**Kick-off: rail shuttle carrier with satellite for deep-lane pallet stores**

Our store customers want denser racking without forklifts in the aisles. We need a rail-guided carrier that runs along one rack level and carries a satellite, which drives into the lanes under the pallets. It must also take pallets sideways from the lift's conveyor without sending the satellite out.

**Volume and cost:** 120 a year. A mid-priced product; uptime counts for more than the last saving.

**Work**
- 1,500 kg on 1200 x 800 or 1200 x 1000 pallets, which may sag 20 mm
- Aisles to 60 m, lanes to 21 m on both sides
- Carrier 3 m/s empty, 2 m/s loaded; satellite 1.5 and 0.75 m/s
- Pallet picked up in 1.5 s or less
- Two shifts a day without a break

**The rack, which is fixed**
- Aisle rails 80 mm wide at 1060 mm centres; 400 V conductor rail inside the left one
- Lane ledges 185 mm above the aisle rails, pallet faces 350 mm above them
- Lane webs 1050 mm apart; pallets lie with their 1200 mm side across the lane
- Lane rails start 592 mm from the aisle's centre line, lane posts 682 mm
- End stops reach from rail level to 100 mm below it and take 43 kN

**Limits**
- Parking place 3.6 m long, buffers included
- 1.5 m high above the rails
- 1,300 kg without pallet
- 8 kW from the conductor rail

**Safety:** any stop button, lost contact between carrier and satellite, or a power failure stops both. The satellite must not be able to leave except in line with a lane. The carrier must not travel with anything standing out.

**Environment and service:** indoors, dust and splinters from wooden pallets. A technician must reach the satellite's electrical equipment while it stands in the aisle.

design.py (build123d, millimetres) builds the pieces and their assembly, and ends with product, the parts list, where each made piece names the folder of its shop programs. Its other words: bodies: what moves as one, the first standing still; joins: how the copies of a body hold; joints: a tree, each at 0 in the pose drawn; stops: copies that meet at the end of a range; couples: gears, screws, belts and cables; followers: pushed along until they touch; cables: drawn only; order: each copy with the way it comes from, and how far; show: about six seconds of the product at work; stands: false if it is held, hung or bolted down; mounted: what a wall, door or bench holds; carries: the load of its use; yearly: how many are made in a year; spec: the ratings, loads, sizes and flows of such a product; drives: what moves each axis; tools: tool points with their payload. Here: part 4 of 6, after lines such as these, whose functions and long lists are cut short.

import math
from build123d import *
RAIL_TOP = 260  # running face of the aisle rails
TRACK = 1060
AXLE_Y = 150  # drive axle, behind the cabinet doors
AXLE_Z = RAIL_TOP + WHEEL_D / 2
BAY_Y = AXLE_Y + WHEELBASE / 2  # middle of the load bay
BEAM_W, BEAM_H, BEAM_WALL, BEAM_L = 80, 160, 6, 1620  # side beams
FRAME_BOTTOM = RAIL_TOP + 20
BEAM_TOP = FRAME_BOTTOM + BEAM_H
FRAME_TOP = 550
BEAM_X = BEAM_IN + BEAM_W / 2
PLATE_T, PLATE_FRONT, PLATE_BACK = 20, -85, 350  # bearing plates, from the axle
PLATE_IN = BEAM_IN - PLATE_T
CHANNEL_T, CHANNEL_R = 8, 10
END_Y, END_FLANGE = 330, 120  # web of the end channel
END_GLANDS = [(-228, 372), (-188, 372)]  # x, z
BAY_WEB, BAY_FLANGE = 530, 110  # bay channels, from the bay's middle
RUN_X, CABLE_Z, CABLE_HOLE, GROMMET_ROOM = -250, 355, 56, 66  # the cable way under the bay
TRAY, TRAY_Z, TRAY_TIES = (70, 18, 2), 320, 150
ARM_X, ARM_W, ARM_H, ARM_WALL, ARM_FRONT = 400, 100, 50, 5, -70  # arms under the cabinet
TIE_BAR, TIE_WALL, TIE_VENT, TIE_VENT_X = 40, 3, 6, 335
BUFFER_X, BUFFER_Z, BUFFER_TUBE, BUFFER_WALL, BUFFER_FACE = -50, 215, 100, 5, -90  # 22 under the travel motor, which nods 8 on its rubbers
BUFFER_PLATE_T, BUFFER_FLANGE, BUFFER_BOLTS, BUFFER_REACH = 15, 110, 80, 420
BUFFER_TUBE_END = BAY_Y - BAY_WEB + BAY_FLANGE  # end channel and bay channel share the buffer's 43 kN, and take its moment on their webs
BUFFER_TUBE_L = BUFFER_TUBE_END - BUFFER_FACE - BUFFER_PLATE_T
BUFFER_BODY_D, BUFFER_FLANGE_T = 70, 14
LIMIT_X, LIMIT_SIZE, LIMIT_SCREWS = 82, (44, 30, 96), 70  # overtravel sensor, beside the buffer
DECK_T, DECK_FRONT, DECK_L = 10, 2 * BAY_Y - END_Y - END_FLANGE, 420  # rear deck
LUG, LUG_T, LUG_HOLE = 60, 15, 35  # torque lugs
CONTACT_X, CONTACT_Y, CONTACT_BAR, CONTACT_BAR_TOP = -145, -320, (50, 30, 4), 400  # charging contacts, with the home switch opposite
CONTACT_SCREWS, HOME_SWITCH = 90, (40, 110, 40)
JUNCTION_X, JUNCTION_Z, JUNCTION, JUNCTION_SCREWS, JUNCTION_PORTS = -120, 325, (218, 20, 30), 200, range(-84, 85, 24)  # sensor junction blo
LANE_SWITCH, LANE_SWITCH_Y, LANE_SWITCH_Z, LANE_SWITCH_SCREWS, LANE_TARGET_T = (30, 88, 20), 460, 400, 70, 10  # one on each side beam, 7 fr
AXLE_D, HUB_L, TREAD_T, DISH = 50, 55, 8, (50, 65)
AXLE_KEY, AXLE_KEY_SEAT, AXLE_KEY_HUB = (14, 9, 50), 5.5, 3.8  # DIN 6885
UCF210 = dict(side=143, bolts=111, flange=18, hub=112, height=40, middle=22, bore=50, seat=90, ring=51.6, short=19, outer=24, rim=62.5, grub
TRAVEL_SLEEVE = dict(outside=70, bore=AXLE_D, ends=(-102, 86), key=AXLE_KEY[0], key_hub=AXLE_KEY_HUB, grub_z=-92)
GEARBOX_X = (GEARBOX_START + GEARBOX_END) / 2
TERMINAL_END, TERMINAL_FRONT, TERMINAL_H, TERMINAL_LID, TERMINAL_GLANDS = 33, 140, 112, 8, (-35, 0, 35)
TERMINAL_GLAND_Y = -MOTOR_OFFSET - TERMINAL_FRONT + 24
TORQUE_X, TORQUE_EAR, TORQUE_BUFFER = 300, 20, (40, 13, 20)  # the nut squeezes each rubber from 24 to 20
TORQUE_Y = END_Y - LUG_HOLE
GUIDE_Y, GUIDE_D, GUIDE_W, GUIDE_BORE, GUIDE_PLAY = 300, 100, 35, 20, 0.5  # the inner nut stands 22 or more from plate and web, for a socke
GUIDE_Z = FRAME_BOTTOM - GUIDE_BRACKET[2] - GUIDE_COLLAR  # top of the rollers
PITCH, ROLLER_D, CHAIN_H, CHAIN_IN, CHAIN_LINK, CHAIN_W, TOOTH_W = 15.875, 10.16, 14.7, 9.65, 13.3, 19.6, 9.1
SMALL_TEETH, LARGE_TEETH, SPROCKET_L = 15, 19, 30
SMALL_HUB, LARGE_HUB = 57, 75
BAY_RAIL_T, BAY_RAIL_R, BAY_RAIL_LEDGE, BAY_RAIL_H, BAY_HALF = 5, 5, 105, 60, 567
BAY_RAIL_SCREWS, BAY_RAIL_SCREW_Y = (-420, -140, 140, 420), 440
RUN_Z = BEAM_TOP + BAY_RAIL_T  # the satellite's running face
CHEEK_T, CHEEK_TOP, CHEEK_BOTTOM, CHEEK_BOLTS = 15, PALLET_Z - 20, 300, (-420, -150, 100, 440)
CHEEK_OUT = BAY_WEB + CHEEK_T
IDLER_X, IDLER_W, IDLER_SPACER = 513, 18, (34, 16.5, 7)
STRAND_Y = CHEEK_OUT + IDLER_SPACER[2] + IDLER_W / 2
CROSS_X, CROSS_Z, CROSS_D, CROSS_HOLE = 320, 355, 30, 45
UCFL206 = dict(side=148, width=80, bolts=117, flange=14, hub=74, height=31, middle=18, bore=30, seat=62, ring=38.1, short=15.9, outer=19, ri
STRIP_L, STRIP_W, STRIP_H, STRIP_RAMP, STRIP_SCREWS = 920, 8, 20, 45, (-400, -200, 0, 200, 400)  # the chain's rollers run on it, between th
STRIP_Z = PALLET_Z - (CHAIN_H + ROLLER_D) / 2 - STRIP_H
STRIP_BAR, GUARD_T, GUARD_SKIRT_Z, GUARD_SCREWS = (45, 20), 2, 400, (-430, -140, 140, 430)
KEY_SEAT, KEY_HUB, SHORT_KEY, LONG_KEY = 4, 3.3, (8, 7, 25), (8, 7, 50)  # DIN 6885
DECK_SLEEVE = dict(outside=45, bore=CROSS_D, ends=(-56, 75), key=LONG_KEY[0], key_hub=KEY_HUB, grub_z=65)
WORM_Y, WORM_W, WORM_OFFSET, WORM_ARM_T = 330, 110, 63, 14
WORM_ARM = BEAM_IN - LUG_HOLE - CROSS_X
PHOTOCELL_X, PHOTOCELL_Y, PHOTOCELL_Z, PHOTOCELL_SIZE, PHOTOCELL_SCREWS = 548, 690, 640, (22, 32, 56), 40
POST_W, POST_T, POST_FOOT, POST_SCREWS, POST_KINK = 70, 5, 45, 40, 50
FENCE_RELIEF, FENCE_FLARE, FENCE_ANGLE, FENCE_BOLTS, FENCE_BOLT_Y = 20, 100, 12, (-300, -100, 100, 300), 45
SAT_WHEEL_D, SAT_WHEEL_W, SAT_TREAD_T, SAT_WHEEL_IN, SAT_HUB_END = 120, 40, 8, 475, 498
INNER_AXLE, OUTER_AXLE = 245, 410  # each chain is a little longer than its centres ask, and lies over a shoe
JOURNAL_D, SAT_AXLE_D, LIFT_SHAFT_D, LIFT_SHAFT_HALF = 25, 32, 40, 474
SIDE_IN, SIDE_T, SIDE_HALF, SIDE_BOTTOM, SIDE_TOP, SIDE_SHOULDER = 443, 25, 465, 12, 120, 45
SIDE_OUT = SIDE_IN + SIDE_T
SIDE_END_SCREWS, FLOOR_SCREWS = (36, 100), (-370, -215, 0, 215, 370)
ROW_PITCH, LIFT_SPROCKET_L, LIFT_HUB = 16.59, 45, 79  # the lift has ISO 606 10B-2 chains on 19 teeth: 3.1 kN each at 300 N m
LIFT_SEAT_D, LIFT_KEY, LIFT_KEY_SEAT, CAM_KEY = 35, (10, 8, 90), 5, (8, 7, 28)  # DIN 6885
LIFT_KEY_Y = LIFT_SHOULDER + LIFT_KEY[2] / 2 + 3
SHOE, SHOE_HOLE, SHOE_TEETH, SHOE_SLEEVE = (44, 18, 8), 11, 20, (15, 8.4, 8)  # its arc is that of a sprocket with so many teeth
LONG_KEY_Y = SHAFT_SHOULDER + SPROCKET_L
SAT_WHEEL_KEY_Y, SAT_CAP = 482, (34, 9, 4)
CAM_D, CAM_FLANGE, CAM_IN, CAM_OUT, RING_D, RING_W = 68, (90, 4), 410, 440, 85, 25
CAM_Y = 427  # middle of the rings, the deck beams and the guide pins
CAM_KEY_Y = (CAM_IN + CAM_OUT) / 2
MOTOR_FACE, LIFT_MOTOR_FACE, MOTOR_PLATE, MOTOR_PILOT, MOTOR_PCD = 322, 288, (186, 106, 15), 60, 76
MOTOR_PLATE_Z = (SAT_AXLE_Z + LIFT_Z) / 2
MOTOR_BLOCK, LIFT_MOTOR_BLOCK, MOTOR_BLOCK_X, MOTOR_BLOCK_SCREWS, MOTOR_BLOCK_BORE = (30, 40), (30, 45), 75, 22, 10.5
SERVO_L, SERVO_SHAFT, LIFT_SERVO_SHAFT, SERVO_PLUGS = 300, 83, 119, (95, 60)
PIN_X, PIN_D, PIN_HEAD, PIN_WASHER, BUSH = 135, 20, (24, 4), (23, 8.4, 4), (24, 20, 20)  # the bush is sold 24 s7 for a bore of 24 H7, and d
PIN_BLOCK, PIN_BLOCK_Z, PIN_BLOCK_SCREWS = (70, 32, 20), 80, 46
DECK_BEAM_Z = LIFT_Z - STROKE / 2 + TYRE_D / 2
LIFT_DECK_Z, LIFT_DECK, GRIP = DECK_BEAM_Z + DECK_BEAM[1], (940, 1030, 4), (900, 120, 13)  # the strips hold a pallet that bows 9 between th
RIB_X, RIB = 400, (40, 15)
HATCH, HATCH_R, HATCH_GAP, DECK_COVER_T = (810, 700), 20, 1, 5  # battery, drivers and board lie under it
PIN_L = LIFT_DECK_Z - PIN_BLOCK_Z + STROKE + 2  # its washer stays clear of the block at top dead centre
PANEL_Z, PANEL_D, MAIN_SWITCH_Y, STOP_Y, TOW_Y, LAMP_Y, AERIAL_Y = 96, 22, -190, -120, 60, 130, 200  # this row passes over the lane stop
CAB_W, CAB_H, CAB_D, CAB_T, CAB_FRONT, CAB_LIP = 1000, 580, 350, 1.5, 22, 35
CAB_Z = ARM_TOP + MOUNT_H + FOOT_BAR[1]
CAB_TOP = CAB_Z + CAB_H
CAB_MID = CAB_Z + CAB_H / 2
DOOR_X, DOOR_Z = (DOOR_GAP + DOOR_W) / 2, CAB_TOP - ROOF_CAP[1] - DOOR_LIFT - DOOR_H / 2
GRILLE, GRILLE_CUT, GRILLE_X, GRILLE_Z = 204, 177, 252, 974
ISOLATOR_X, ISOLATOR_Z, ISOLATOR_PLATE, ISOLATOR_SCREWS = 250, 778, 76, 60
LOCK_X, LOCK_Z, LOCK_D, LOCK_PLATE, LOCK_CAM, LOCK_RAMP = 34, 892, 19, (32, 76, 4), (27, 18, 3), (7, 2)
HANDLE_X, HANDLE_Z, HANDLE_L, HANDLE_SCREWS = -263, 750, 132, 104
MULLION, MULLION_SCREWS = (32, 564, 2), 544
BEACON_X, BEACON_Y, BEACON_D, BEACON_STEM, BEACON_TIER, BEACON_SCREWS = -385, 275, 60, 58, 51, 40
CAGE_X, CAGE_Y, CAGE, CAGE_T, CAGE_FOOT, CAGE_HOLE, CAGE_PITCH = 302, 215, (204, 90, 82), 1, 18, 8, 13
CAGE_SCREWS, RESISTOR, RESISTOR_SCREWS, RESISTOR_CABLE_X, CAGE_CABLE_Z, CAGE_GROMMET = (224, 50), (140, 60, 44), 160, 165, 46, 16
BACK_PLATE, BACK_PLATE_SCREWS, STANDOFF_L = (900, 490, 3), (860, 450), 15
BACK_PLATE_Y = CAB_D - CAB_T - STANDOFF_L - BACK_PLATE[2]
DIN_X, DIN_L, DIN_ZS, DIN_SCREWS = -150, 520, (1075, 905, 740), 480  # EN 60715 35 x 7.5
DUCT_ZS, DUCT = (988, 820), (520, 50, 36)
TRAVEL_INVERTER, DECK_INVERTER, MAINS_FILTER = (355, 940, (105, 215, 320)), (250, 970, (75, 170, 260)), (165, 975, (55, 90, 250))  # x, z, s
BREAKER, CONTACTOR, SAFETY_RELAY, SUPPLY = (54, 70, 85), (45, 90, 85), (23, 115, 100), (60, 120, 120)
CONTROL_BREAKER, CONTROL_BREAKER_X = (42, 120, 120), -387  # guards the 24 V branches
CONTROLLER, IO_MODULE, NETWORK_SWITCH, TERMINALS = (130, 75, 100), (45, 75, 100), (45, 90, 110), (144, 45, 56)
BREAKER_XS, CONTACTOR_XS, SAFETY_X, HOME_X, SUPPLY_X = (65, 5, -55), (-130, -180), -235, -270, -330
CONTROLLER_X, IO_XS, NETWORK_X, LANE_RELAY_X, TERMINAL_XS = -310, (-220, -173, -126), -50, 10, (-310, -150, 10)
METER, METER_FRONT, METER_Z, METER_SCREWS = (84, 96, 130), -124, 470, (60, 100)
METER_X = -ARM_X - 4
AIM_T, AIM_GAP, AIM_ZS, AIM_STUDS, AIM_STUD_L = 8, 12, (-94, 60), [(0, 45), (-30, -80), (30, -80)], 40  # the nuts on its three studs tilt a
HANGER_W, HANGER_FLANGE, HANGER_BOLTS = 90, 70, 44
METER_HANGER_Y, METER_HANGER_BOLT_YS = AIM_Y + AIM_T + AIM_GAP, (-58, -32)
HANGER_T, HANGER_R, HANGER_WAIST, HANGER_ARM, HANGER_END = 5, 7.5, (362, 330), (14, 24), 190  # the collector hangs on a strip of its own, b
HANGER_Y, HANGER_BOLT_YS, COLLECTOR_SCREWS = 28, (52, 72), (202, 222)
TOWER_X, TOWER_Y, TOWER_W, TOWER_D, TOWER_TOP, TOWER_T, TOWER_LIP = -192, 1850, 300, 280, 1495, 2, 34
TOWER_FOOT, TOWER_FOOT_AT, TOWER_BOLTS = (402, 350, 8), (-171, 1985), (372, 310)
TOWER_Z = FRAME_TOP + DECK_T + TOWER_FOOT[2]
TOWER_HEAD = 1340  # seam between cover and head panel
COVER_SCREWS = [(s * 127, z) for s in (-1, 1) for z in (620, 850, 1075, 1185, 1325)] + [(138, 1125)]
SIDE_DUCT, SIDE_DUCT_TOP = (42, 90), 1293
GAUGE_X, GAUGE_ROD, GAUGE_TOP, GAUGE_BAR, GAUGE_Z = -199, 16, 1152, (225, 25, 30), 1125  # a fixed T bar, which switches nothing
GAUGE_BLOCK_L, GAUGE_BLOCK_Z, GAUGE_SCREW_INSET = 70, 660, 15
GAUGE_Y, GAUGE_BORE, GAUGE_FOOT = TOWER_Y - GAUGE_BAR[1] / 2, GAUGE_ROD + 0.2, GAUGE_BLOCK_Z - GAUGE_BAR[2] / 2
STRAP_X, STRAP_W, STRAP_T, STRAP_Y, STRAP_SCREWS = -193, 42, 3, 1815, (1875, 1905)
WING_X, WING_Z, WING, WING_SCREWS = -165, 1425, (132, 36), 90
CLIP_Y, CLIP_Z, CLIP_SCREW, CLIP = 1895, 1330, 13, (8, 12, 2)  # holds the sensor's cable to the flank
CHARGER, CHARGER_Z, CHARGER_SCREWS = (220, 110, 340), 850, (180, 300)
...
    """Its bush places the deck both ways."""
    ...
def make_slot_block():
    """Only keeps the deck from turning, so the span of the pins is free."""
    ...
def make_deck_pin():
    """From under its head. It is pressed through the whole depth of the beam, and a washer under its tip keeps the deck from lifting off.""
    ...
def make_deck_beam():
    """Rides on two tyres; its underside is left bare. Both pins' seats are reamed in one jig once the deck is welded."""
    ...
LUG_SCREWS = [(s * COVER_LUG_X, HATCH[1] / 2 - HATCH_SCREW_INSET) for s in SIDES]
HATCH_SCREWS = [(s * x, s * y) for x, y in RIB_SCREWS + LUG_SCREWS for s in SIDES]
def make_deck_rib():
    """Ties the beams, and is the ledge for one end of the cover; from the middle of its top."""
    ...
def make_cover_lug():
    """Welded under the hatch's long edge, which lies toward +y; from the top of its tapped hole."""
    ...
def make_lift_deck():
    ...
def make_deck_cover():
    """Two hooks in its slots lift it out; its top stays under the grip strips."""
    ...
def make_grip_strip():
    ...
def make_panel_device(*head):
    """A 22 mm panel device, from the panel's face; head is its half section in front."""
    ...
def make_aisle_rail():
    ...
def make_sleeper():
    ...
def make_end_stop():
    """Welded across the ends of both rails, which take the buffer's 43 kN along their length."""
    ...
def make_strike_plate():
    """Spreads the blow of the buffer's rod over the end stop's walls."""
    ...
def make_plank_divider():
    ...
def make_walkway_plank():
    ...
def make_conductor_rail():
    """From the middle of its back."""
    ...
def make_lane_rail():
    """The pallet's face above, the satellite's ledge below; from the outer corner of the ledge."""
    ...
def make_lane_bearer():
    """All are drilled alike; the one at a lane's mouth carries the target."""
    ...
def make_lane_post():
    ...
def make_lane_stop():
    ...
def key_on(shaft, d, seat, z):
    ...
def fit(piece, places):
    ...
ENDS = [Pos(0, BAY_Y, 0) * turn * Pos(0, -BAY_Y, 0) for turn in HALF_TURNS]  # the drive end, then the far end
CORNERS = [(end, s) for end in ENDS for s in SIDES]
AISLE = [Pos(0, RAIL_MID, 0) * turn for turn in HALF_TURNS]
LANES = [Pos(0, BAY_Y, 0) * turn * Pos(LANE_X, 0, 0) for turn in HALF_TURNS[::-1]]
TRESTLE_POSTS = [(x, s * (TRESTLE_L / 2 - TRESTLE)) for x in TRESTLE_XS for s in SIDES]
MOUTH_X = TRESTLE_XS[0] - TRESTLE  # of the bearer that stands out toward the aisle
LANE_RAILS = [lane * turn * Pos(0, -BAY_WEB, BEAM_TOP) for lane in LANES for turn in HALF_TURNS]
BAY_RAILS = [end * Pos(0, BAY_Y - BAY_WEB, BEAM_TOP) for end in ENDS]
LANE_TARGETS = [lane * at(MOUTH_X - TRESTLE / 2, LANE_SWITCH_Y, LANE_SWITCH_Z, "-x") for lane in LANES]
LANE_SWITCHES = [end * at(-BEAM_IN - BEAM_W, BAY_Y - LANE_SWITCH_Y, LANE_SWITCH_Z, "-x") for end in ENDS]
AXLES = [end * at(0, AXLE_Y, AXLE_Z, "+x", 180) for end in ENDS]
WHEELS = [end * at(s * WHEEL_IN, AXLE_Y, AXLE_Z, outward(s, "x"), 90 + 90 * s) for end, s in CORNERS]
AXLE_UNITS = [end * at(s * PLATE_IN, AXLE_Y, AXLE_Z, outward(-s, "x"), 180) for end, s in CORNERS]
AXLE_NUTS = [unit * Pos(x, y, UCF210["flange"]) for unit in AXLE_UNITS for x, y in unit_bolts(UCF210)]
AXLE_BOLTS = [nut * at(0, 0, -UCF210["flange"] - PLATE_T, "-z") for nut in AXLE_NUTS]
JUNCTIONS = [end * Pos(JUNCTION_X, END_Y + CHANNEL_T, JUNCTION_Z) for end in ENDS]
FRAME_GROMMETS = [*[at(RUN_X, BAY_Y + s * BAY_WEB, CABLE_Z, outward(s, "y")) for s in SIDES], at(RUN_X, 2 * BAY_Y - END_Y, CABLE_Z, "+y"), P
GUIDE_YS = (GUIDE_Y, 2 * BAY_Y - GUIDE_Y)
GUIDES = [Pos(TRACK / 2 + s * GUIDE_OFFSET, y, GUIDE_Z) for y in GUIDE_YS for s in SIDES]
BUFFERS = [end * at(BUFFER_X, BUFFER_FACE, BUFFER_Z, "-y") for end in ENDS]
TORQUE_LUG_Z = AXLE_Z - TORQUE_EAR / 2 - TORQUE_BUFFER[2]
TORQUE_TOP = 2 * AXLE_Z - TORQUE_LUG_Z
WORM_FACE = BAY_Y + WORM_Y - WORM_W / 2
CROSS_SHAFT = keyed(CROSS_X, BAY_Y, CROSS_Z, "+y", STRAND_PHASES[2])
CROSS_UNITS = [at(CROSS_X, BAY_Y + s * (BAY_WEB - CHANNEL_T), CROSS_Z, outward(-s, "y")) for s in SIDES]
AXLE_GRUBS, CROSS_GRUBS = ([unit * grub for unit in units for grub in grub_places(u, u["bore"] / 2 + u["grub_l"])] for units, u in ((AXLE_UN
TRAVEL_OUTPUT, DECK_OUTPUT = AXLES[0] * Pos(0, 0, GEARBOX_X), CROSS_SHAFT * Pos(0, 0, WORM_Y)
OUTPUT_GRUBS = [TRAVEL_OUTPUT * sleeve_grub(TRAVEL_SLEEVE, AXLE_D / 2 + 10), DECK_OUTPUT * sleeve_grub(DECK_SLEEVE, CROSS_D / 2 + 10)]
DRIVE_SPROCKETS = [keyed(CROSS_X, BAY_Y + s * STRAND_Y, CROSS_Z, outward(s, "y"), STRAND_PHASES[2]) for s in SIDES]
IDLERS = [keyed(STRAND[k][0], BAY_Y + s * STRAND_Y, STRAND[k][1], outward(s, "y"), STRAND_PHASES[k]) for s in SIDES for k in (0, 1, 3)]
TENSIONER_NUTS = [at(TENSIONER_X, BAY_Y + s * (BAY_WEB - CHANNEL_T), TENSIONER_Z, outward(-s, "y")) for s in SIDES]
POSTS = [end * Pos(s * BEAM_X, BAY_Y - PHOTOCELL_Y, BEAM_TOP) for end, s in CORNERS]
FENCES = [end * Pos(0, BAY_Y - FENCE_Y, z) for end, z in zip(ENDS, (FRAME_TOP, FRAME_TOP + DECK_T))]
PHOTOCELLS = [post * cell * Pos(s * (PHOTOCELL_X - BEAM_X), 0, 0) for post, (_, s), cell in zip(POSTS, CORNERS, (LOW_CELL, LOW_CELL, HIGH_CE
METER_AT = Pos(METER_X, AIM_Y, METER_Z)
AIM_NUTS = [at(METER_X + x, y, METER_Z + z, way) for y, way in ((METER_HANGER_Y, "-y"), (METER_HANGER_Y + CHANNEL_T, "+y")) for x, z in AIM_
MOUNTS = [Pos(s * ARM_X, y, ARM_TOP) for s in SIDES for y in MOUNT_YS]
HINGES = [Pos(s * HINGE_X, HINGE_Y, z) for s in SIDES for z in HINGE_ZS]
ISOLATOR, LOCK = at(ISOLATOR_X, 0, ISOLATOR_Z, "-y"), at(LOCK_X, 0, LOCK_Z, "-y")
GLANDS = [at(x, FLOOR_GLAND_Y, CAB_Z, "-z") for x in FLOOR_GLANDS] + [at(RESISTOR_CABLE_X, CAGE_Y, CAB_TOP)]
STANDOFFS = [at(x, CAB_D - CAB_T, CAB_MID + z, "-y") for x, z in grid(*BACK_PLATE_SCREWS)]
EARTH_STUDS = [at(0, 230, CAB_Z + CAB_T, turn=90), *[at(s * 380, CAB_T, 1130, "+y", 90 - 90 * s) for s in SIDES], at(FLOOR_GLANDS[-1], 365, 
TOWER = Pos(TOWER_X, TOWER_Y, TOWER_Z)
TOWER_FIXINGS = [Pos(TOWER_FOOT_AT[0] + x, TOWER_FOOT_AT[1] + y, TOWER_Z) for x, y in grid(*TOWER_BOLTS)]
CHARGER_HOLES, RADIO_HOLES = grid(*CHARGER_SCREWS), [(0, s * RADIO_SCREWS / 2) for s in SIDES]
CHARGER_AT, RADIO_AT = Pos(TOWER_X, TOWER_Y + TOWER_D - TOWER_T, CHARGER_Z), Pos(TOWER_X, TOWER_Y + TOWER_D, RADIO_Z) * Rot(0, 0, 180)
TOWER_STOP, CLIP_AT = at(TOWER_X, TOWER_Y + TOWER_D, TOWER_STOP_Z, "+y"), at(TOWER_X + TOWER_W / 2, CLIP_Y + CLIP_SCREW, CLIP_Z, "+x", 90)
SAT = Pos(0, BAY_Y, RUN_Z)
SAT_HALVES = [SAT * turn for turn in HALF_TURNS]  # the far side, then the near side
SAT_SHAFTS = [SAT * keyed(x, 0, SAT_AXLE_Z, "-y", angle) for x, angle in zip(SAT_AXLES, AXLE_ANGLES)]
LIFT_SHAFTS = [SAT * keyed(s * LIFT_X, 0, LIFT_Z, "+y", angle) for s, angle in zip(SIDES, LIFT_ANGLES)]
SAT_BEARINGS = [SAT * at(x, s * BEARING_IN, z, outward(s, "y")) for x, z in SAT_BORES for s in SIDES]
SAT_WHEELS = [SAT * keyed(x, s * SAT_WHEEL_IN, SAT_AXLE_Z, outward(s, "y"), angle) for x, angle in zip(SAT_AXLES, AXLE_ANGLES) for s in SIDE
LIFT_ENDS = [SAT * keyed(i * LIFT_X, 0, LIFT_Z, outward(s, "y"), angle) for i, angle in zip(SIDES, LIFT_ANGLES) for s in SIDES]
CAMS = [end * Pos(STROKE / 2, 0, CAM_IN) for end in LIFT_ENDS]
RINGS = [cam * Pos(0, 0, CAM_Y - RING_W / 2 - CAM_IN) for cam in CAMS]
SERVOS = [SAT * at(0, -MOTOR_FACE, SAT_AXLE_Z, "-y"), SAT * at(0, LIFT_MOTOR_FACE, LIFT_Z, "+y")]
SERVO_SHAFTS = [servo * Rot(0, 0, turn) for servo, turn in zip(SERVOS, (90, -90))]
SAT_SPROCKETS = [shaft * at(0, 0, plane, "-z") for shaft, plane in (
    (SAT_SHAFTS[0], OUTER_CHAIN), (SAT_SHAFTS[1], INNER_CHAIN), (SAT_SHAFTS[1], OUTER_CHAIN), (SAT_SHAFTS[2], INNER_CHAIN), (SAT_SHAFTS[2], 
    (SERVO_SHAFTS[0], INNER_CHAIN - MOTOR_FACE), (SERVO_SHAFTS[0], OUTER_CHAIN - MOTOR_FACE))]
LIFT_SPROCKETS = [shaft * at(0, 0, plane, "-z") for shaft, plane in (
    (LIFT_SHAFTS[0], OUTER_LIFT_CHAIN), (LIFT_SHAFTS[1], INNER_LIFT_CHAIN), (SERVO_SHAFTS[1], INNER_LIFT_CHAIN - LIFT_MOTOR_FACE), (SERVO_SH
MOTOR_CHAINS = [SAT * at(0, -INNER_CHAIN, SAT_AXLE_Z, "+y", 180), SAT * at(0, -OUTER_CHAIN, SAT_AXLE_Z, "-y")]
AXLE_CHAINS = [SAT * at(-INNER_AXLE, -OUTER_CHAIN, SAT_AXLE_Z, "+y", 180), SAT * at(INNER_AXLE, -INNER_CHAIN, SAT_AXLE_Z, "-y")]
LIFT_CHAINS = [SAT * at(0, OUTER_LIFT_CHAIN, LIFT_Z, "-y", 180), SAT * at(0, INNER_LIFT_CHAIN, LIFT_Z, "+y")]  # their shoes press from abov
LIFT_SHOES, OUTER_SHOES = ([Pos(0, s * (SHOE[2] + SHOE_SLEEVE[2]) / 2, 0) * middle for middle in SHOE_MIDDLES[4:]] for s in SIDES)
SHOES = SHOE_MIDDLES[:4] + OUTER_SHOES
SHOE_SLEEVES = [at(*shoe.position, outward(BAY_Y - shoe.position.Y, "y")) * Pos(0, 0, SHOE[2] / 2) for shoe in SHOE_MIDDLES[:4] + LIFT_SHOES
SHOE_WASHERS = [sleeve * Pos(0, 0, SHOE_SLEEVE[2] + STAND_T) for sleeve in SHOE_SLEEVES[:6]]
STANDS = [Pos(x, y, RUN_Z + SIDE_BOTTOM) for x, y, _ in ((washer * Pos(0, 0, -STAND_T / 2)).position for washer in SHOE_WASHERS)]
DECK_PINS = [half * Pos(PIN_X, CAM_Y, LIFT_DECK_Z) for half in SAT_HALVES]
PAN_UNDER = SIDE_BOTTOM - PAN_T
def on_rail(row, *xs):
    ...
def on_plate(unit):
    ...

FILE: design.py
if __name__ == "__main__":
    grille, mat, tier, gland = make_grille(), make_filter_mat(), make_beacon_tier(), make_gland()
    short_key, long_key, flare_block = make_key(*SHORT_KEY), make_key(*LONG_KEY), make_flare_block()
    m5x8, m5x10, m5x12, m5x16, m4x12, m4x14 = (make_button_screw(*size) for size in ((5, 8), (5, 10), (5, 12), (5, 16), (4, 12), (4, 14)))
    m6_set, m16_nut, m16_washer = make_set_screw(6, 12), make_lock_nut(16), make_ring(30, 17, 3)
    clinch_nut, circlip, panel_nut = make_clinch_nut(), make_circlip(JOURNAL_D), make_thin_nut(PANEL_D, 27, 6)
    stop_button = make_panel_device((15, 0), (15, 10), (9, 10), (9, 17), (20, 17), (20, 24), (12, 29), (0, 30))
    assembly = Compound(children=[
        *fit(make_aisle_rail(), [end * Pos(-TRACK / 2, 0, RAIL_TOP - RAIL_H / 2) for end in AISLE]),  # Aisle rail
        *fit(make_sleeper(), [Pos(0, RAIL_MID + k * SLEEPER_PITCH, SLEEPER / 2) for k in range(-2, 3)]),  # Sleeper
        *fit(make_end_stop(), [end * Pos(0, -(RAIL_L + END_STOP) / 2, RAIL_TOP - END_STOP / 2) for end in AISLE]),  # End stop
        *fit(make_strike_plate(), [end * Pos(BUFFER_X, -RAIL_L / 2, RAIL_TOP - END_STOP / 2) for end in AISLE]),  # Strike plate
        *fit(make_plank_divider(), [Pos(0, RAIL_MID + k * SLEEPER_PITCH, SLEEPER) for k in range(-2, 3)]),  # Plank divider
        *fit(make_walkway_plank(), [Pos(k * PLANK_PITCH, RAIL_MID + (span + 0.5) * SLEEPER_PITCH, SLEEPER) for span in range(-2, 2) for k in range(-2, 3)]),  # Walkway plank
        Pos((RAIL_W - TRACK) / 2, RAIL_MID, CONDUCTOR_Z) * make_conductor_rail(),  # Conductor rail-1
        *fit(make_button_screw(4, 25), [at((RAIL_W - TRACK) / 2 + CONDUCTOR[0], RAIL_MID + y, CONDUCTOR_Z, "+x") for y in CONDUCTOR_SCREWS]),  # Conductor screw
        *fit(make_lane_post(), [lane * Pos(x, y, (BEAM_TOP - TRESTLE) / 2) for lane in LANES for x, y in TRESTLE_POSTS]),  # Lane post
        *fit(make_lane_bearer(), [lane * Pos(x, 0, BEAM_TOP - TRESTLE / 2) for xs in (TRESTLE_XS, [MOUTH_X]) for lane in LANES for x in xs]),  # Lane bearer
        *fit(make_lane_rail(), LANE_RAILS),  # Lane rail
        *fit(flare_block, [rail * flare_block_at(LANE_L / 2, s) for rail, s in zip(LANE_RAILS, SIDES * 2)]),  # Lane flare block
        *fit(make_lane_target(), LANE_TARGETS),  # Lane target
        *fit(m5x10, [target * Pos(0, s * LANE_SWITCH_SCREWS / 2, LANE_TARGET_T / 2) for target in LANE_TARGETS for s in SIDES]),  # Lane target screw, thread lock
        *fit(make_lane_stop(), [Pos(s * LANE_STOP_X, BAY_Y, RUN_Z + LANE_STOP / 2) for s in SIDES]),  # Lane stop

        *fit(make_side_beam(), [end * Pos(-BEAM_X, BAY_Y, FRAME_BOTTOM + BEAM_H / 2) for end in ENDS]),  # Side beam
        *fit(flare_block, [rail * flare_block_at(BAY_HALF, s) for rail in BAY_RAILS for s in SIDES]),  # Bay flare block
        *fit(make_bearing_plate(), [end * Pos(s * (PLATE_IN + PLATE_T / 2), AXLE_Y, AXLE_Z) for end, s in CORNERS]),  # Bearing plate
        ENDS[0] * Pos(0, END_Y, FRAME_BOTTOM) * make_front_channel(),  # Front channel-1
        ENDS[1] * Pos(0, END_Y, FRAME_BOTTOM) * make_rear_channel(),  # Rear channel-1
        Pos(0, BAY_Y - BAY_WEB, FRAME_BOTTOM) * make_bay_channel(-1),  # Near bay channel-1
        Pos(0, BAY_Y + BAY_WEB, FRAME_BOTTOM) * make_bay_channel(1),  # Far bay channel-1
        Pos(CONTACT_X, BAY_Y, CONTACT_BAR_TOP - CONTACT_BAR[1] / 2) * make_contact_bar(),  # Contact bar-1
        Pos(RUN_X, BAY_Y, TRAY_Z) * make_cable_tray(),  # Cable tray-1
        *fit(make_grommet(CABLE_HOLE, CHANNEL_T), FRAME_GROMMETS),  # Frame grommet
        *fit(make_cabinet_arm(), [Pos(s * ARM_X, ARM_FRONT, FRAME_TOP + ARM_H / 2) for s in SIDES]),  # Cabinet arm
        Pos(0, ARM_FRONT + TIE_BAR / 2, FRAME_TOP + ARM_H / 2 + 3) * make_arm_tie(),  # Arm tie-1
        *fit(make_buffer_pad(), [end * Pos(BUFFER_X, BUFFER_TUBE_END, FRAME_BOTTOM) for end in ENDS]),  # Buffer pad
        *fit(make_buffer_tube(), [end * Pos(BUFFER_X, BUFFER_FACE + BUFFER_PLATE_T + BUFFER_TUBE_L / 2, BUFFER_Z) for end in ENDS]),  # Buffer tube
        *fit(make_buffer_plate(), [end * Pos(BUFFER_X, BUFFER_FACE, BUFFER_Z) for end in ENDS]),  # Buffer plate
        Pos(0, DECK_FRONT, FRAME_TOP) * make_rear_deck(),  # Rear deck-1
        *fit(make_torque_lug(), [Pos(TORQUE_X, TORQUE_Y, TORQUE_LUG_Z), at(CROSS_X + WORM_ARM, WORM_FACE + WORM_ARM_T, CROSS_Z, "-y", -90)]),  # Torque lug
        *fit(make_guide_bracket(), [Pos(TRACK / 2, y, FRAME_BOTTOM) for y in GUIDE_YS]),  # Guide bracket

        *fit(make_axle(), AXLES),  # Axle
        key_on(AXLES[0], AXLE_D, AXLE_KEY_SEAT, GEARBOX_X) * make_key(*AXLE_KEY),  # Gearbox key-1
        *fit(make_unit_housing(UCF210), AXLE_UNITS),  # Axle bearing housing
        *fit(make_unit_outer_ring(UCF210), AXLE_UNITS),  # Axle bearing outer ring
        *fit(make_unit_inner_ring(UCF210), AXLE_UNITS),  # Axle bearing inner ring
        *fit(make_set_screw(10, 8), AXLE_GRUBS),  # Axle grub screw
        *fit(make_hex_bolt(14, 60), AXLE_BOLTS),  # Axle bearing bolt
        *fit(make_lock_nut(14), AXLE_NUTS),  # Axle bearing nut
        *fit(make_wheel_core(), WHEELS),  # Wheel core
        *fit(make_wheel_tread(), WHEELS),  # Wheel tread
        *fit(make_wheel_clamp(), [wheel * Pos(0, 0, HUB_L) for wheel in WHEELS]),  # Wheel clamp
        Pos(0, AXLE_Y, AXLE_Z) * make_travel_gearmotor(),  # Travel gearmotor-1
        TRAVEL_OUTPUT * make_output_sleeve(TRAVEL_SLEEVE),  # Travel output-1
        *fit(gland, [at(TERMINAL_END, AXLE_Y + TERMINAL_GLAND_Y, AXLE_Z + z, "+x") for z in TERMINAL_GLANDS]),  # Motor gland
        *fit(make_ring(*TORQUE_BUFFER), [Pos(TORQUE_X, TORQUE_Y, z) for z in (TORQUE_LUG_Z, AXLE_Z + TORQUE_EAR / 2)]),  # Torque buffer
        Pos(TORQUE_X, TORQUE_Y, TORQUE_TOP) * make_ring(37, 13, 3),  # Torque washer-1
        at(TORQUE_X, TORQUE_Y, TORQUE_LUG_Z - LUG_T, "-z") * make_hex_bolt(12, 100),  # Torque bolt-1
        Pos(TORQUE_X, TORQUE_Y, TORQUE_TOP + 3) * make_lock_nut(12),  # Torque nut-1
        *fit(make_guide_pin(), GUIDES),  # Guide pin
        *fit(make_ring(32, GUIDE_BORE, GUIDE_W), [guide * Pos(0, 0, -GUIDE_W) for guide in GUIDES]),  # Guide roller inner ring
        *fit(make_guide_roller(), [guide * Pos(0, 0, -GUIDE_W) for guide in GUIDES]),  # Guide roller
        *fit(make_circlip(GUIDE_BORE), [guide * Pos(0, 0, -GUIDE_W - CIRCLIP_T) for guide in GUIDES]),  # Guide circlip
        *fit(m16_washer, [guide * Pos(0, 0, FRAME_BOTTOM - GUIDE_Z) for guide in GUIDES]),  # Guide washer
        *fit(m16_nut, [guide * Pos(0, 0, FRAME_BOTTOM - GUIDE_Z + 3) for guide in GUIDES]),  # Guide nut
        *fit(make_buffer(), BUFFERS),  # Buffer
        *fit(make_buffer_rod(), BUFFERS),  # Buffer rod
        *fit(make_hex_bolt(10, 25), [buffer * Pos(x, y, BUFFER_FLANGE_T) for buffer in BUFFERS for x, y in grid(BUFFER_BOLTS, BUFFER_BOLTS)]),  # Buffer bolt
        *fit(make_limit_sensor(), [end * Pos(BUFFER_X + LIMIT_X, BUFFER_FACE, BUFFER_Z) for end in ENDS]),  # Overtravel sensor
        *fit(make_cap_screw(5, 40), [buffer * Pos(LIMIT_X, s * LIMIT_SCREWS / 2, LIMIT_SIZE[1]) for buffer in BUFFERS for s in SIDES]),  # Overtravel screw
        *fit(make_junction_block(), JUNCTIONS),  # Junction block
        *fit(make_button_screw(5, 25), [block * at(s * JUNCTION_SCREWS / 2, JUNCTION[1], 0, "+y") for block in JUNCTIONS for s in SIDES]),  # Junction screw
        *fit(make_lane_switch(), LANE_SWITCHES),  # Lane switch
        *fit(m5x16, [switch * Pos(0, s * LANE_SWITCH_SCREWS / 2, LANE_SWITCH[2] / 2) for switch in LANE_SWITCHES for s in SIDES]),  # Lane switch screw, thread lock
        Pos(-ARM_X, METER_HANGER_Y, FRAME_TOP) * make_meter_hanger(),  # Meter hanger-1
        *fit(make_button_screw(6, 16), [at(-ARM_X + s * HANGER_BOLTS / 2, y, FRAME_TOP - CHANNEL_T, "-z") for s in SIDES for y in METER_HANGER_BOLT_YS]),  # Meter hanger screw, thread lock
        METER_AT * make_aim_plate(),  # Aim plate-1
        *fit(make_set_screw(6, AIM_STUD_L), [METER_AT * at(x, 0, z, "-y") for x, z in AIM_STUDS]),  # Aim stud, thread lock
        *fit(make_thin_nut(*M6_NUT), AIM_NUTS),  # Aim nut
        METER_AT * make_distance_meter(),  # Distance meter-1
        Pos(METER_X, METER_FRONT, METER_Z + METER_WINDOW_Z) * make_meter_window(),  # Meter window-1
        *fit(m5x16, [METER_AT * at(x, AIM_T, z, "+y") for x, z in grid(*METER_SCREWS)]),  # Meter screw
        Pos(-ARM_X, HANGER_Y, FRAME_TOP) * make_collector_hanger(),  # Collector hanger-1
        *fit(m5x10, [at(-ARM_X + s * HANGER_BOLTS / 2, y, FRAME_TOP - HANGER_T, "-z") for s in SIDES for y in HANGER_BOLT_YS]),  # Hanger screw, thread lock
        Pos(COLLECTOR_X, HANGER_Y + HANGER_T, CONDUCTOR_Z) * make_collector(),  # Collector-1
        *fit(m5x16, [at(COLLECTOR_X, HANGER_Y, z, "-y") for z in COLLECTOR_SCREWS]),  # Collector screw

        *fit(make_chain_cheek(), [Pos(0, BAY_Y + s * (BAY_WEB + CHEEK_T / 2), 0) for s in SIDES]),  # Chain cheek
        *fit(make_strip_bar(), [end * Pos(0, BAY_Y - CHEEK_OUT, STRIP_Z) for end in ENDS]),  # Strip bar
        *fit(make_hex_bolt(10, 20), [unit * Pos(x - CROSS_X, 0, 0) for unit in CROSS_UNITS for x in CHEEK_BOLTS]),  # Cheek bolt, thread lock
        *fit(make_wear_strip(), [Pos(0, BAY_Y + s * STRAND_Y, STRIP_Z) for s in SIDES]),  # Wear strip
        *fit(make_cap_screw(4, 30), [at(x, BAY_Y + s * STRAND_Y, STRIP_Z - STRIP_BAR[1], "-z") for s in SIDES for x in STRIP_SCREWS]),  # Strip screw, thread lock
        *fit(make_bay_rail(), BAY_RAILS),  # Bay rail
        *fit(make_countersunk_screw(5, 12), [Pos(x, BAY_Y + s * BAY_RAIL_SCREW_Y, RUN_Z - SUNK_UNDER) for s in SIDES for x in BAY_RAIL_SCREWS]),  # Bay rail screw, thread lock
        *fit(make_unit_housing(UCFL206), CROSS_UNITS),  # Cross bearing housing
        *fit(make_unit_outer_ring(UCFL206), CROSS_UNITS),  # Cross bearing outer ring
        *fit(make_unit_inner_ring(UCFL206), CROSS_UNITS),  # Cross bearing inner ring
        *fit(make_set_screw(6, 6), CROSS_GRUBS),  # Cross grub screw
        *fit(make_hex_bolt(14, 40), [unit * Pos(x, y, UCFL206["flange"]) for unit in CROSS_UNITS for x, y in unit_bolts(UCFL206)]),  # Cross bearing bolt
        CROSS_SHAFT * make_cross_shaft(),  # Cross shaft-1
        *fit(short_key, [key_on(CROSS_SHAFT, CROSS_D, KEY_SEAT, s * CROSS_KEY_Y) for s in SIDES]),  # Drive sprocket key
        key_on(CROSS_SHAFT, CROSS_D, KEY_SEAT, WORM_Y) * long_key,  # Worm key-1

        Pos(CROSS_X, BAY_Y + WORM_Y, CROSS_Z) * make_deck_gearmotor(),  # Deck gearmotor-1
        DECK_OUTPUT * make_output_sleeve(DECK_SLEEVE),  # Deck output-1
        *fit(make_set_screw(8, 10), OUTPUT_GRUBS),  # Output grub screw
        at(CROSS_X + WORM_ARM, WORM_FACE, CROSS_Z, "-y") * make_hex_bolt(12, 30),  # Torque arm bolt-1
        *fit(make_sprocket(LARGE_TEETH, CROSS_D, LARGE_HUB), DRIVE_SPROCKETS),  # Drive sprocket
        *fit(m6_set, [sprocket * at(CROSS_D / 2 + 3 + 12, 0, SPROCKET_L / 2, "+x") for sprocket in DRIVE_SPROCKETS]),  # Drive sprocket screw
        *fit(make_idler_spacer(), [idler * Pos(0, 0, CHEEK_OUT - STRAND_Y) for idler in IDLERS]),  # Idler spacer
        *fit(make_ring(26, 16.2, IDLER_W), [idler * Pos(0, 0, -IDLER_W / 2) for idler in IDLERS]),  # Idler inner ring
        *fit(make_idler_sprocket(), IDLERS),  # Idler sprocket
        *fit(make_hex_bolt(16, 40), [idler * Pos(0, 0, IDLER_W / 2) for idler in IDLERS[:2] + IDLERS[3:5]]),  # Idler bolt
        *fit(make_hex_bolt(16, 80), [idler * Pos(0, 0, IDLER_W / 2) for idler in IDLERS[2::3]]),  # Tensioner bolt
        *fit(m16_washer, TENSIONER_NUTS),  # Tensioner washer
        *fit(m16_nut, [place * Pos(0, 0, 3) for place in TENSIONER_NUTS]),  # Tensioner nut
        *fit(make_chain(STRAND), [at(0, BAY_Y + s * STRAND_Y, 0, "-y") for s in SIDES]),  # Deck chain
        *fit(make_chain_guard(), [Pos(0, BAY_Y + s * (CHEEK_OUT + STRIP_BAR[0] + GUARD_T / 2), 0) for s in SIDES]),  # Chain guard
        *fit(m5x10, [at(x, BAY_Y + s * (CHEEK_OUT + STRIP_BAR[0] + GUARD_T), GUARD_SCREW_Z, outward(s, "y")) for s in SIDES for x in GUARD_SCREWS]),  # Guard screw, thread lock
        *fit(make_pallet_guide(), FENCES),  # Pallet guide
        *fit(make_hex_bolt(10, 16), [fence * Pos(x, -FENCE_BOLT_Y, CHANNEL_T) for fence in FENCES for x in FENCE_BOLTS]),  # Pallet guide bolt, thread lock
        *fit(make_photocell_post(), POSTS[:2]),  # Photocell post
        *fit(make_high_photocell_post(), POSTS[2:]),  # High photocell post
        *fit(make_button_screw(6, 12), [post * Pos(s * POST_SCREWS / 2, 14 - POST_FOOT, POST_T) for post in POSTS for s in SIDES]),  # Post screw, thread lock
        *fit(make_photocell(), PHOTOCELLS),  # Photocell
        *fit(m4x14, [cell * at(0, -POST_T, s * PHOTOCELL_SCREWS / 2, "-y") for cell in PHOTOCELLS for s in SIDES]),  # Photocell screw
        Pos(CONTACT_X, BAY_Y + CONTACT_Y, CONTACT_BAR_TOP) * make_charging_brushes(),  # Charging brushes-1
        *fit(make_cap_screw(6, 40), [at(CONTACT_X, BAY_Y + CONTACT_Y + s * CONTACT_SCREWS / 2, CONTACT_BAR_TOP - CONTACT_BAR[1], "-z") for s in SIDES]),  # Brush screw
        Pos(CONTACT_X, BAY_Y - CONTACT_Y, CONTACT_BAR_TOP) * make_home_switch(),  # Home switch-1
        *fit(make_cap_screw(6, 40), [at(CONTACT_X, BAY_Y - CONTACT_Y + s * CONTACT_SCREWS / 2, CONTACT_BAR_TOP - CONTACT_BAR[1], "-z") for s in SIDES]),  # Home switch screw

        Pos(0, 0, CAB_Z) * make_cabinet_shell(),  # Cabinet shell-1
        *fit(make_cabinet_side(), [Pos(s * CAB_W / 2, 0, CAB_MID) * Rot(0, 90 - 90 * s, 0) for s in SIDES]),  # Cabinet side
        *fit(make_cabinet_foot(), [Pos(s * ARM_X, 0, CAB_Z) for s in SIDES]),  # Cabinet foot
        *fit(make_cabinet_mount(), MOUNTS),  # Cabinet mount
        *fit(make_mount_rubber(), MOUNTS),  # Mount rubber
        *fit(make_mount_base(), MOUNTS),  # Mount base
        *fit(make_cap_screw(8, 14), [mount * at(0, 0, -ARM_WALL, "-z") for mount in MOUNTS]),  # Mount bolt
        *fit(clinch_nut, [at(x, y, CAB_TOP - CAB_T, "-z") for x, y in ROOF_NUTS] + [at(0, CAB_FRONT + CAB_T, CAB_MID + s * MULLION_SCREWS / 2, "+y") for s in SIDES]),  # Cabinet clinch nut
        Pos(0, CAB_FRONT, CAB_MID) * make_mullion(),  # Mullion-1
        *fit(m5x8, [at(0, CAB_FRONT - MULLION[2], CAB_MID + s * MULLION_SCREWS / 2, "-y") for s in SIDES]),  # Mullion screw, thread lock
        *fit(make_hinge_pin_leaf(), HINGES),  # Hinge pin leaf
        *fit(make_hinge_door_leaf(), HINGES),  # Hinge door leaf
        Pos(-DOOR_X, 0, DOOR_Z) * make_door(-1),  # Left door-1
        Pos(DOOR_X, 0, DOOR_Z) * make_door(1),  # Right door-1
        *fit(make_door_gasket(), [Pos(s * sum(RIM_XS) / 2, CAB_T, CAB_MID) for s in SIDES]),  # Door gasket
        Pos(0, 0, CAB_TOP) * make_roof_cap(),  # Roof cap-1
        *fit(m5x8, [Pos(x, y, CAB_TOP + CAB_T) for x, y in ROOF_NUTS[8:]]),  # Roof cap screw, thread lock
        Pos(-GRILLE_X, 0, GRILLE_Z) * grille,  # Fan grille-1
        Pos(-GRILLE_X, 0, GRILLE_Z) * mat,  # Fan filter mat-1
        Pos(-GRILLE_X, 0, GRILLE_Z) * make_filter_fan(),  # Fan-1
        Pos(GRILLE_X, 0, GRILLE_Z) * grille,  # Outlet grille-1
        Pos(GRILLE_X, 0, GRILLE_Z) * mat,  # Outlet filter mat-1
        Pos(HANDLE_X, 0, HANDLE_Z) * make_door_handle(),  # Door handle-1
        *fit(m5x10, [at(HANDLE_X, CAB_T, HANDLE_Z + s * HANDLE_SCREWS / 2, "+y") for s in SIDES]),  # Handle screw
        ISOLATOR * make_isolator_plate(),  # Isolator plate-1
        ISOLATOR * make_isolator_knob(),  # Isolator knob-1
        ISOLATOR * Pos(0, 0, -CAB_T) * make_isolator_block(),  # Isolator switch-1
        *fit(m4x12, [ISOLATOR * Pos(x, y, 5) for x, y in grid(ISOLATOR_SCREWS, ISOLATOR_SCREWS)]),  # Isolator screw
        LOCK * make_lock_body(),  # Lock body-1
        LOCK * make_lock_insert(),  # Lock insert-1
        LOCK * at(0, 0, -CAB_T, "-z") * make_thin_nut(LOCK_D, 24, 4),  # Lock nut-1
        LOCK * make_lock_cam(),  # Lock cam-1
        LOCK * at(0, 0, -CAB_FRONT - 3, "-z") * make_button_screw(4, 10),  # Lock screw-1
        Pos(BEACON_X, BEACON_Y, CAB_TOP) * make_beacon_base(),  # Signal tower base-1
        Pos(BEACON_X, BEACON_Y, CAB_TOP + BEACON_STEM + BEACON_TIER) * tier,  # White lamp-1
        Pos(BEACON_X, BEACON_Y, CAB_TOP + BEACON_STEM + 2 * BEACON_TIER) * tier,  # Green lamp-1
        Pos(BEACON_X, BEACON_Y, CAB_TOP + BEACON_STEM + 3 * BEACON_TIER) * tier,  # Top lamp-1
        Pos(BEACON_X, BEACON_Y, CAB_TOP + BEACON_STEM + 4 * BEACON_TIER) * make_beacon_cap(),  # Signal tower cap-1
        *fit(m5x12, [Pos(x, y, CAB_TOP + 6) for x, y in ROOF_NUTS[:2]]),  # Signal tower screw
        Pos(CAGE_X, CAGE_Y, CAB_TOP) * make_braking_resistor(),  # Braking resistor-1
        *fit(m5x8, [Pos(x, y, CAB_TOP + 2) for x, y in ROOF_NUTS[2:4]]),  # Resistor screw, thread lock
        Pos(CAGE_X, CAGE_Y, CAB_TOP) * make_resistor_cage(),  # Resistor cage-1
        at(CAGE_X - CAGE[0] / 2, CAGE_Y, CAB_TOP + CAGE_CABLE_Z, "-x") * make_grommet(CAGE_GROMMET, CAGE_T),  # Cage grommet-1
        *fit(m5x8, [Pos(x, y, CAB_TOP + CAGE_T) for x, y in ROOF_NUTS[4:8]]),  # Cage screw, thread lock
        *fit(gland, GLANDS),  # Cabinet gland
        *fit(make_thin_nut(GLAND_D, 24, 4), [place * at(0, 0, -CAB_T, "-z") for place in GLANDS]),  # Gland nut
        *fit(gland, [at(x, END_Y, z, "-y") for x, z in END_GLANDS]),  # Frame gland
        *fit(make_thin_nut(6, 10, STANDOFF_L), STANDOFFS),  # Plate standoff
        *fit(make_button_screw(6, 8), [place * at(0, 0, -CAB_T, "-z") for place in STANDOFFS]),  # Standoff screw
        Pos(0, BACK_PLATE_Y, CAB_MID) * make_mounting_plate(),  # Mounting plate-1
        *fit(clinch_nut, [at(x, BACK_PLATE_Y + BACK_PLATE[2], z, "+y") for x, z in GEAR_SCREWS]),  # Gear clinch nut
        *fit(make_button_screw(6, 10), [place * Pos(0, 0, STANDOFF_L + BACK_PLATE[2]) for place in STANDOFFS]),  # Plate screw
        *fit(make_din_rail(), [Pos(DIN_X, BACK_PLATE_Y, z) for z in DIN_ZS]),  # Mounting rail
        *fit(make_wiring_duct(), [Pos(DIN_X, BACK_PLATE_Y, z) for z in DUCT_ZS]),  # Wiring duct
        on_plate(TRAVEL_INVERTER),  # Travel inverter-1
        on_plate(DECK_INVERTER),  # Deck inverter-1
        on_plate(MAINS_FILTER),  # Mains filter-1
        at(EARTH_AT[0], BACK_PLATE_Y, EARTH_AT[1], "-y") * make_earth_lug(),  # Earth terminal-1
        *fit(m5x8, [at(x, BACK_PLATE_Y - t, z, "-y") for places, t in ((RAIL_SCREWS + [EARTH_AT], 1), (DUCT_SCREWS + DRIVE_SCREWS, 2)) for x, z in places]),  # Gear screw
        *fit(make_earth_stud(), EARTH_STUDS),  # Earth stud
        *fit(make_earth_lug(), [stud * Pos(0, 0, STUD_FLANGE[1]) for stud in EARTH_STUDS]),  # Earth lug
        *fit(make_lock_nut(5), [stud * Pos(0, 0, STUD_FLANGE[1] + LUG_SHEET) for stud in EARTH_STUDS]),  # Earth nut
        *fit(make_rail_module(BREAKER, 3), on_rail(0, BREAKER_XS[0])),  # Main breaker
        *fit(make_rail_module(BREAKER, 3), on_rail(0, *BREAKER_XS[1:])),  # Branch breaker
        *fit(make_rail_module(CONTACTOR, 4), on_rail(0, *CONTACTOR_XS)),  # Safety contactor
        *fit(make_rail_module(SAFETY_RELAY, 3), on_rail(0, SAFETY_X, HOME_X)),  # Safety relay
        *fit(make_rail_module(SUPPLY, 4), on_rail(0, SUPPLY_X)),  # Power supply
        *fit(make_rail_module(CONTROL_BREAKER, 5), on_rail(0, CONTROL_BREAKER_X)),  # Control breaker
        *fit(make_rail_module(CONTROLLER, 12), on_rail(1, CONTROLLER_X)),  # Controller
        *fit(make_rail_module(IO_MODULE, 6), on_rail(1, *IO_XS)),  # IO module
        *fit(make_rail_module(NETWORK_SWITCH, 2), on_rail(1, NETWORK_X)),  # Network hub
        *fit(make_rail_module(SAFETY_RELAY, 3), on_rail(1, LANE_RELAY_X)),  # Lane relay
        *fit(make_rail_module(TERMINALS, 18), on_rail(2, *TERMINAL_XS)),  # Terminal strip

        Pos(*TOWER_FOOT_AT, TOWER_Z) * make_tower_foot(),  # Tower foot-1
        TOWER * make_tower_shell(),  # Tower shell-1
        TOWER * make_tower_flank(),  # Tower flank-1
        at(TOWER_X + TOWER_W / 2, TOWER_Y + SIDE_DUCT[1] / 2, DUCT_HOLE_Z, "+x") * make_grommet(DUCT_GROMMET, TOWER_T),  # Tower grommet-1
        Pos(TOWER_X, TOWER_Y, TOWER_HEAD) * make_tower_head(),  # Tower head-1
        Pos(TOWER_X, TOWER_Y, TOWER_TOP) * make_tower_cap(),  # Tower cap-1
        TOWER * Pos(TOWER_W / 2, 0, 0) * make_side_duct(),  # Side duct-1
        *fit(clinch_nut, [at(TOWER_X + x, TOWER_Y + 2 * TOWER_T, z, "+y") for x, z in COVER_SCREWS]),  # Cover clinch nut
        TOWER * make_tower_cover(),  # Tower cover-1
        *fit(m5x8, [at(TOWER_X + x, TOWER_Y, z, "-y") for x, z in COVER_SCREWS]),  # Cover screw
        *fit(make_hex_bolt(8, 16), TOWER_FIXINGS),  # Tower bolt
        CHARGER_AT * make_wall_unit(CHARGER, CHARGER_HOLES),  # Charger-1
        *fit(m5x10, [CHARGER_AT * at(x, TOWER_T, z, "+y") for x, z in CHARGER_HOLES]),  # Charger screw
        RADIO_AT * make_wall_unit(RADIO, RADIO_HOLES),  # Radio-1
        *fit(m5x10, [RADIO_AT * at(x, TOWER_T, z, "+y") for x, z in RADIO_HOLES]),  # Radio screw
        TOWER_STOP * stop_button,  # Tower stop button-1
        TOWER_STOP * at(0, 0, -TOWER_T, "-z") * panel_nut,  # Tower panel nut-1
        Pos(GAUGE_X, GAUGE_Y, GAUGE_FOOT) * make_gauge_rod(),  # Gauge rod-1
        Pos(GAUGE_X, GAUGE_Y, GAUGE_Z) * make_gauge_bar(),  # Gauge bar-1
        Pos(GAUGE_X, GAUGE_Y, GAUGE_BLOCK_Z) * make_gauge_block(),  # Gauge block-1
        *fit(m5x12, [at(TOWER_X + x, TOWER_Y + TOWER_T, z, "+y") for x, z in GAUGE_SCREWS]),  # Gauge screw, thread lock
        *fit(make_set_screw(4, 5), [at(GAUGE_X, GAUGE_Y - GAUGE_ROD / 2 - 5, z, "-y") for z in (GAUGE_Z, GAUGE_BLOCK_Z)]),  # Gauge rod screw, thread lock
        *fit(clinch_nut, [at(STRAP_X, y, TOWER_TOP - TOWER_T, "-z") for y in STRAP_SCREWS]),  # Tower clinch nut
        Pos(STRAP_X, STRAP_Y, TOWER_TOP) * make_sensor_strap(),  # Sensor strap-1
        *fit(m5x10, [Pos(STRAP_X, y, TOWER_TOP + STRAP_T) for y in STRAP_SCREWS]),  # Strap screw
        Pos(WING_X, STRAP_Y + STRAP_T, WING_Z) * make_height_sensor(),  # Height sensor-1
        *fit(m4x12, [at(WING_X + s * WING_SCREWS / 2, STRAP_Y, WING_Z, "-y") for s in SIDES]),  # Height sensor screw
        CLIP_AT * at(0, 0, -TOWER_T, "-z") * clinch_nut,  # Clip clinch nut-1
        CLIP_AT * make_cable_clip(),  # Cable clip-1
        CLIP_AT * Pos(0, 0, CLIP[2]) * m5x8,  # Clip screw-1

        *fit(make_side_plate(), [half * Pos(0, SIDE_IN, 0) for half in SAT_HALVES]),  # Side plate
        SAT * make_satellite_pan(),  # Satellite pan-1
        *fit(make_countersunk_screw(5, 16), [half * at(x, SIDE_IN + SIDE_T / 2, PAN_UNDER + SUNK_UNDER, "-z") for half in SAT_HALVES for x in FLOOR_SCREWS]),  # Pan floor screw, thread lock
        *fit(make_cap_screw(8, 20), [half * at(PAN_END, s * (SIDE_IN + SIDE_T / 2), z, "+x") for half in SAT_HALVES for s in SIDES for z in SIDE_END_SCREWS]),  # Pan end screw, thread lock
        *fit(make_roller_bearing_outer_ring(), SAT_BEARINGS),  # Roller bearing outer ring
        *fit(make_roller_bearing_inner_ring(), SAT_BEARINGS),  # Roller bearing inner ring
        *fit(circlip, [bearing * Pos(0, 0, -CIRCLIP_T) for bearing in SAT_BEARINGS[:8]]),  # Axle circlip
        *fit(make_satellite_axle(), SAT_SHAFTS),  # Satellite axle
        *fit(make_lift_shaft(), LIFT_SHAFTS),  # Lift shaft
        *fit(long_key, [*[key_on(shaft, JOURNAL_D, KEY_SEAT, LONG_KEY_Y) for shaft in SAT_SHAFTS], key_on(SERVO_SHAFTS[0], JOURNAL_D, KEY_SEAT, LONG_KEY_Y - MOTOR_FACE)]),  # Sprocket key
        *fit(make_sprocket(SMALL_TEETH, JOURNAL_D, SMALL_HUB), SAT_SPROCKETS),  # Sprocket
        *fit(m6_set, [sprocket * at(JOURNAL_D / 2 + 3 + 12, 0, SPROCKET_L / 2, "+x") for sprocket in SAT_SPROCKETS]),  # Sprocket screw
        *fit(make_key(*LIFT_KEY), [key_on(shaft, LIFT_SEAT_D, LIFT_KEY_SEAT, LIFT_KEY_Y - face) for shaft, face in zip((*LIFT_SHAFTS, SERVO_SHAFTS[1]), (0, 0, LIFT_MOTOR_FACE))]),  # Lift sprocket key
        *fit(make_sprocket(LARGE_TEETH, LIFT_SEAT_D, LIFT_HUB, LIFT_SPROCKET_L, LIFT_KEY, 2), LIFT_SPROCKETS),  # Lift sprocket
        *fit(m6_set, [sprocket * at(LIFT_SEAT_D / 2 + 3 + 12, 0, LIFT_SPROCKET_L / 2, "+x") for sprocket in LIFT_SPROCKETS]),  # Lift sprocket screw
        *fit(short_key, [key_on(wheel, JOURNAL_D, KEY_SEAT, SAT_WHEEL_KEY_Y - SAT_WHEEL_IN) for wheel in SAT_WHEELS]),  # Satellite wheel key
        *fit(make_satellite_wheel(), SAT_WHEELS),  # Satellite wheel
        *fit(make_satellite_tread(), SAT_WHEELS),  # Satellite tread
        *fit(make_satellite_cap(), [wheel * Pos(0, 0, SAT_AXLE_HALF - SAT_WHEEL_IN) for wheel in SAT_WHEELS]),  # Satellite wheel cap
        *fit(make_cap_screw(8, 20), [wheel * Pos(0, 0, SAT_AXLE_HALF - SAT_WHEEL_IN + SAT_CAP[2]) for wheel in SAT_WHEELS]),  # Satellite wheel screw, thread lock
        *fit(make_key(*CAM_KEY), [key_on(end, JOURNAL_D, KEY_SEAT, CAM_KEY_Y) for end in LIFT_ENDS]),  # Eccentric key
        *fit(make_eccentric(), CAMS),  # Eccentric
        *fit(make_ring(RING_D, CAM_D + 0.04, RING_W), RINGS),  # Needle ring
        *fit(make_ring_tyre(), RINGS),  # Ring tyre
        *fit(make_cam_spacer(), [end * Pos(0, 0, CAM_OUT) for end in LIFT_ENDS]),  # Eccentric spacer
        *fit(circlip, [end * Pos(0, 0, CAM_IN - CIRCLIP_T) for end in LIFT_ENDS[::2]]),  # Eccentric circlip
        *fit(circlip, [end * Pos(0, 0, LIFT_GROOVES[1]) for end in LIFT_ENDS]),  # Lift shaft circlip
        SERVOS[0] * make_servo_gearmotor(90, 110, JOURNAL_D),  # Satellite gearmotor-1
        SERVO_SHAFTS[0] * make_servo_shaft(JOURNAL_D, SERVO_SHAFT, LONG_KEY, KEY_SEAT, LONG_KEY_Y - MOTOR_FACE),  # Satellite output-1
        SERVOS[1] * make_servo_gearmotor(110, 140, LIFT_SEAT_D),  # Lift gearmotor-1
        SERVO_SHAFTS[1] * make_servo_shaft(LIFT_SEAT_D, LIFT_SERVO_SHAFT, LIFT_KEY, LIFT_KEY_SEAT, LIFT_KEY_Y - LIFT_MOTOR_FACE),  # Lift output-1
        *fit(make_motor_plate(), SERVOS),  # Motor plate
        *fit(make_cap_screw(6, 25), [servo * Pos(x, y, MOTOR_PLATE[2]) for servo in SERVOS for x, y in MOTOR_BOLTS]),  # Gearmotor screw
        *fit(make_lift_motor_block(), [SAT_HALVES[0] * at(s * MOTOR_BLOCK_X, SIDE_IN, MOTOR_PLATE_Z, "-y") for s in SIDES]),  # Lift motor block
        *fit(make_cap_screw(8, 180), [SAT_HALVES[0] * at(x, SIDE_OUT, z, "+y") for x, z in MOTOR_BLOCK_HOLES]),  # Lift motor block screw
        *fit(make_motor_block(), [SAT_HALVES[1] * at(s * MOTOR_BLOCK_X, SIDE_IN, MOTOR_PLATE_Z, "-y") for s in SIDES]),  # Motor block
        *fit(make_cap_screw(8, 150), [SAT_HALVES[1] * at(x, SIDE_OUT, z, "+y") for x, z in MOTOR_BLOCK_HOLES]),  # Motor block screw
        *fit(make_chain(MOTOR_LOOP), MOTOR_CHAINS),  # Motor chain

        *fit(make_chain(AXLE_LOOP, -INNER_AXLE / PITCH % 1), AXLE_CHAINS),  # Axle chain
        *fit(make_chain(LIFT_LOOP, 0.5, 2), LIFT_CHAINS),  # Lift chain
        *fit(make_low_shoe_stand(), STANDS[:4]),  # Low shoe stand
        *fit(make_high_shoe_stand(), STANDS[4:]),  # High shoe stand
        *fit(make_chain_shoe(), SHOES),  # Chain shoe
        *fit(make_lift_shoe(), LIFT_SHOES),  # Lift shoe
        *fit(make_ring(*SHOE_SLEEVE), SHOE_SLEEVES),  # Shoe sleeve
        *fit(make_ring(*M8_WASHER), SHOE_WASHERS),  # Shoe washer
        *fit(make_cap_screw(8, 25), [washer * Pos(0, 0, M8_WASHER[2]) for washer in SHOE_WASHERS[:4]]),  # Shoe screw, thread lock
        *fit(make_cap_screw(8, 45), [washer * Pos(0, 0, M8_WASHER[2]) for washer in SHOE_WASHERS[4:]]),  # Lift shoe screw, thread lock
        SAT_HALVES[0] * Pos(PIN_X, CAM_Y, PIN_BLOCK_Z) * make_pin_block(),  # Pin block-1
        SAT_HALVES[0] * Pos(PIN_X, CAM_Y, PIN_BLOCK_Z) * make_ring(*BUSH),  # Pin bush-1
        SAT_HALVES[1] * Pos(PIN_X, CAM_Y, PIN_BLOCK_Z) * make_slot_block(),  # Slot block-1
        *fit(make_cap_screw(8, 45), [half * at(x, SIDE_OUT, z, "+y") for half in SAT_HALVES for x, z in PIN_BLOCK_HOLES]),  # Pin block screw
        *fit(make_deck_pin(), DECK_PINS),  # Deck pin
        *fit(make_deck_beam(), [half * Pos(0, CAM_Y, DECK_BEAM_Z) for half in SAT_HALVES]),  # Deck beam
        *fit(make_deck_rib(), [half * Pos(RIB_X, 0, LIFT_DECK_Z) for half in SAT_HALVES]),  # Deck rib
        *fit(make_cover_lug(), [half * Pos(x, y, LIFT_DECK_Z) for half in SAT_HALVES for x, y in LUG_SCREWS]),  # Cover lug
        SAT * Pos(0, 0, LIFT_DECK_Z) * make_lift_deck(),  # Lift deck-1
        SAT * Pos(0, 0, LIFT_DECK_Z) * make_deck_cover(),  # Deck cover-1
        *fit(make_countersunk_screw(5, 16), [SAT * Pos(x, y, LIFT_DECK_Z + DECK_COVER_T - SUNK_UNDER) for x, y in HATCH_SCREWS]),  # Deck cover screw
        *fit(make_grip_strip(), [half * Pos(0, CAM_Y, LIFT_DECK_Z + LIFT_DECK[2]) for half in SAT_HALVES]),  # Grip strip
        *fit(make_ring(*PIN_WASHER), [pin * at(0, 0, -PIN_L, "-z") for pin in DECK_PINS]),  # Deck pin washer
        *fit(make_button_screw(8, 16), [pin * at(0, 0, -PIN_L - PIN_WASHER[2], "-z") for pin in DECK_PINS]),  # Deck pin screw, thread lock
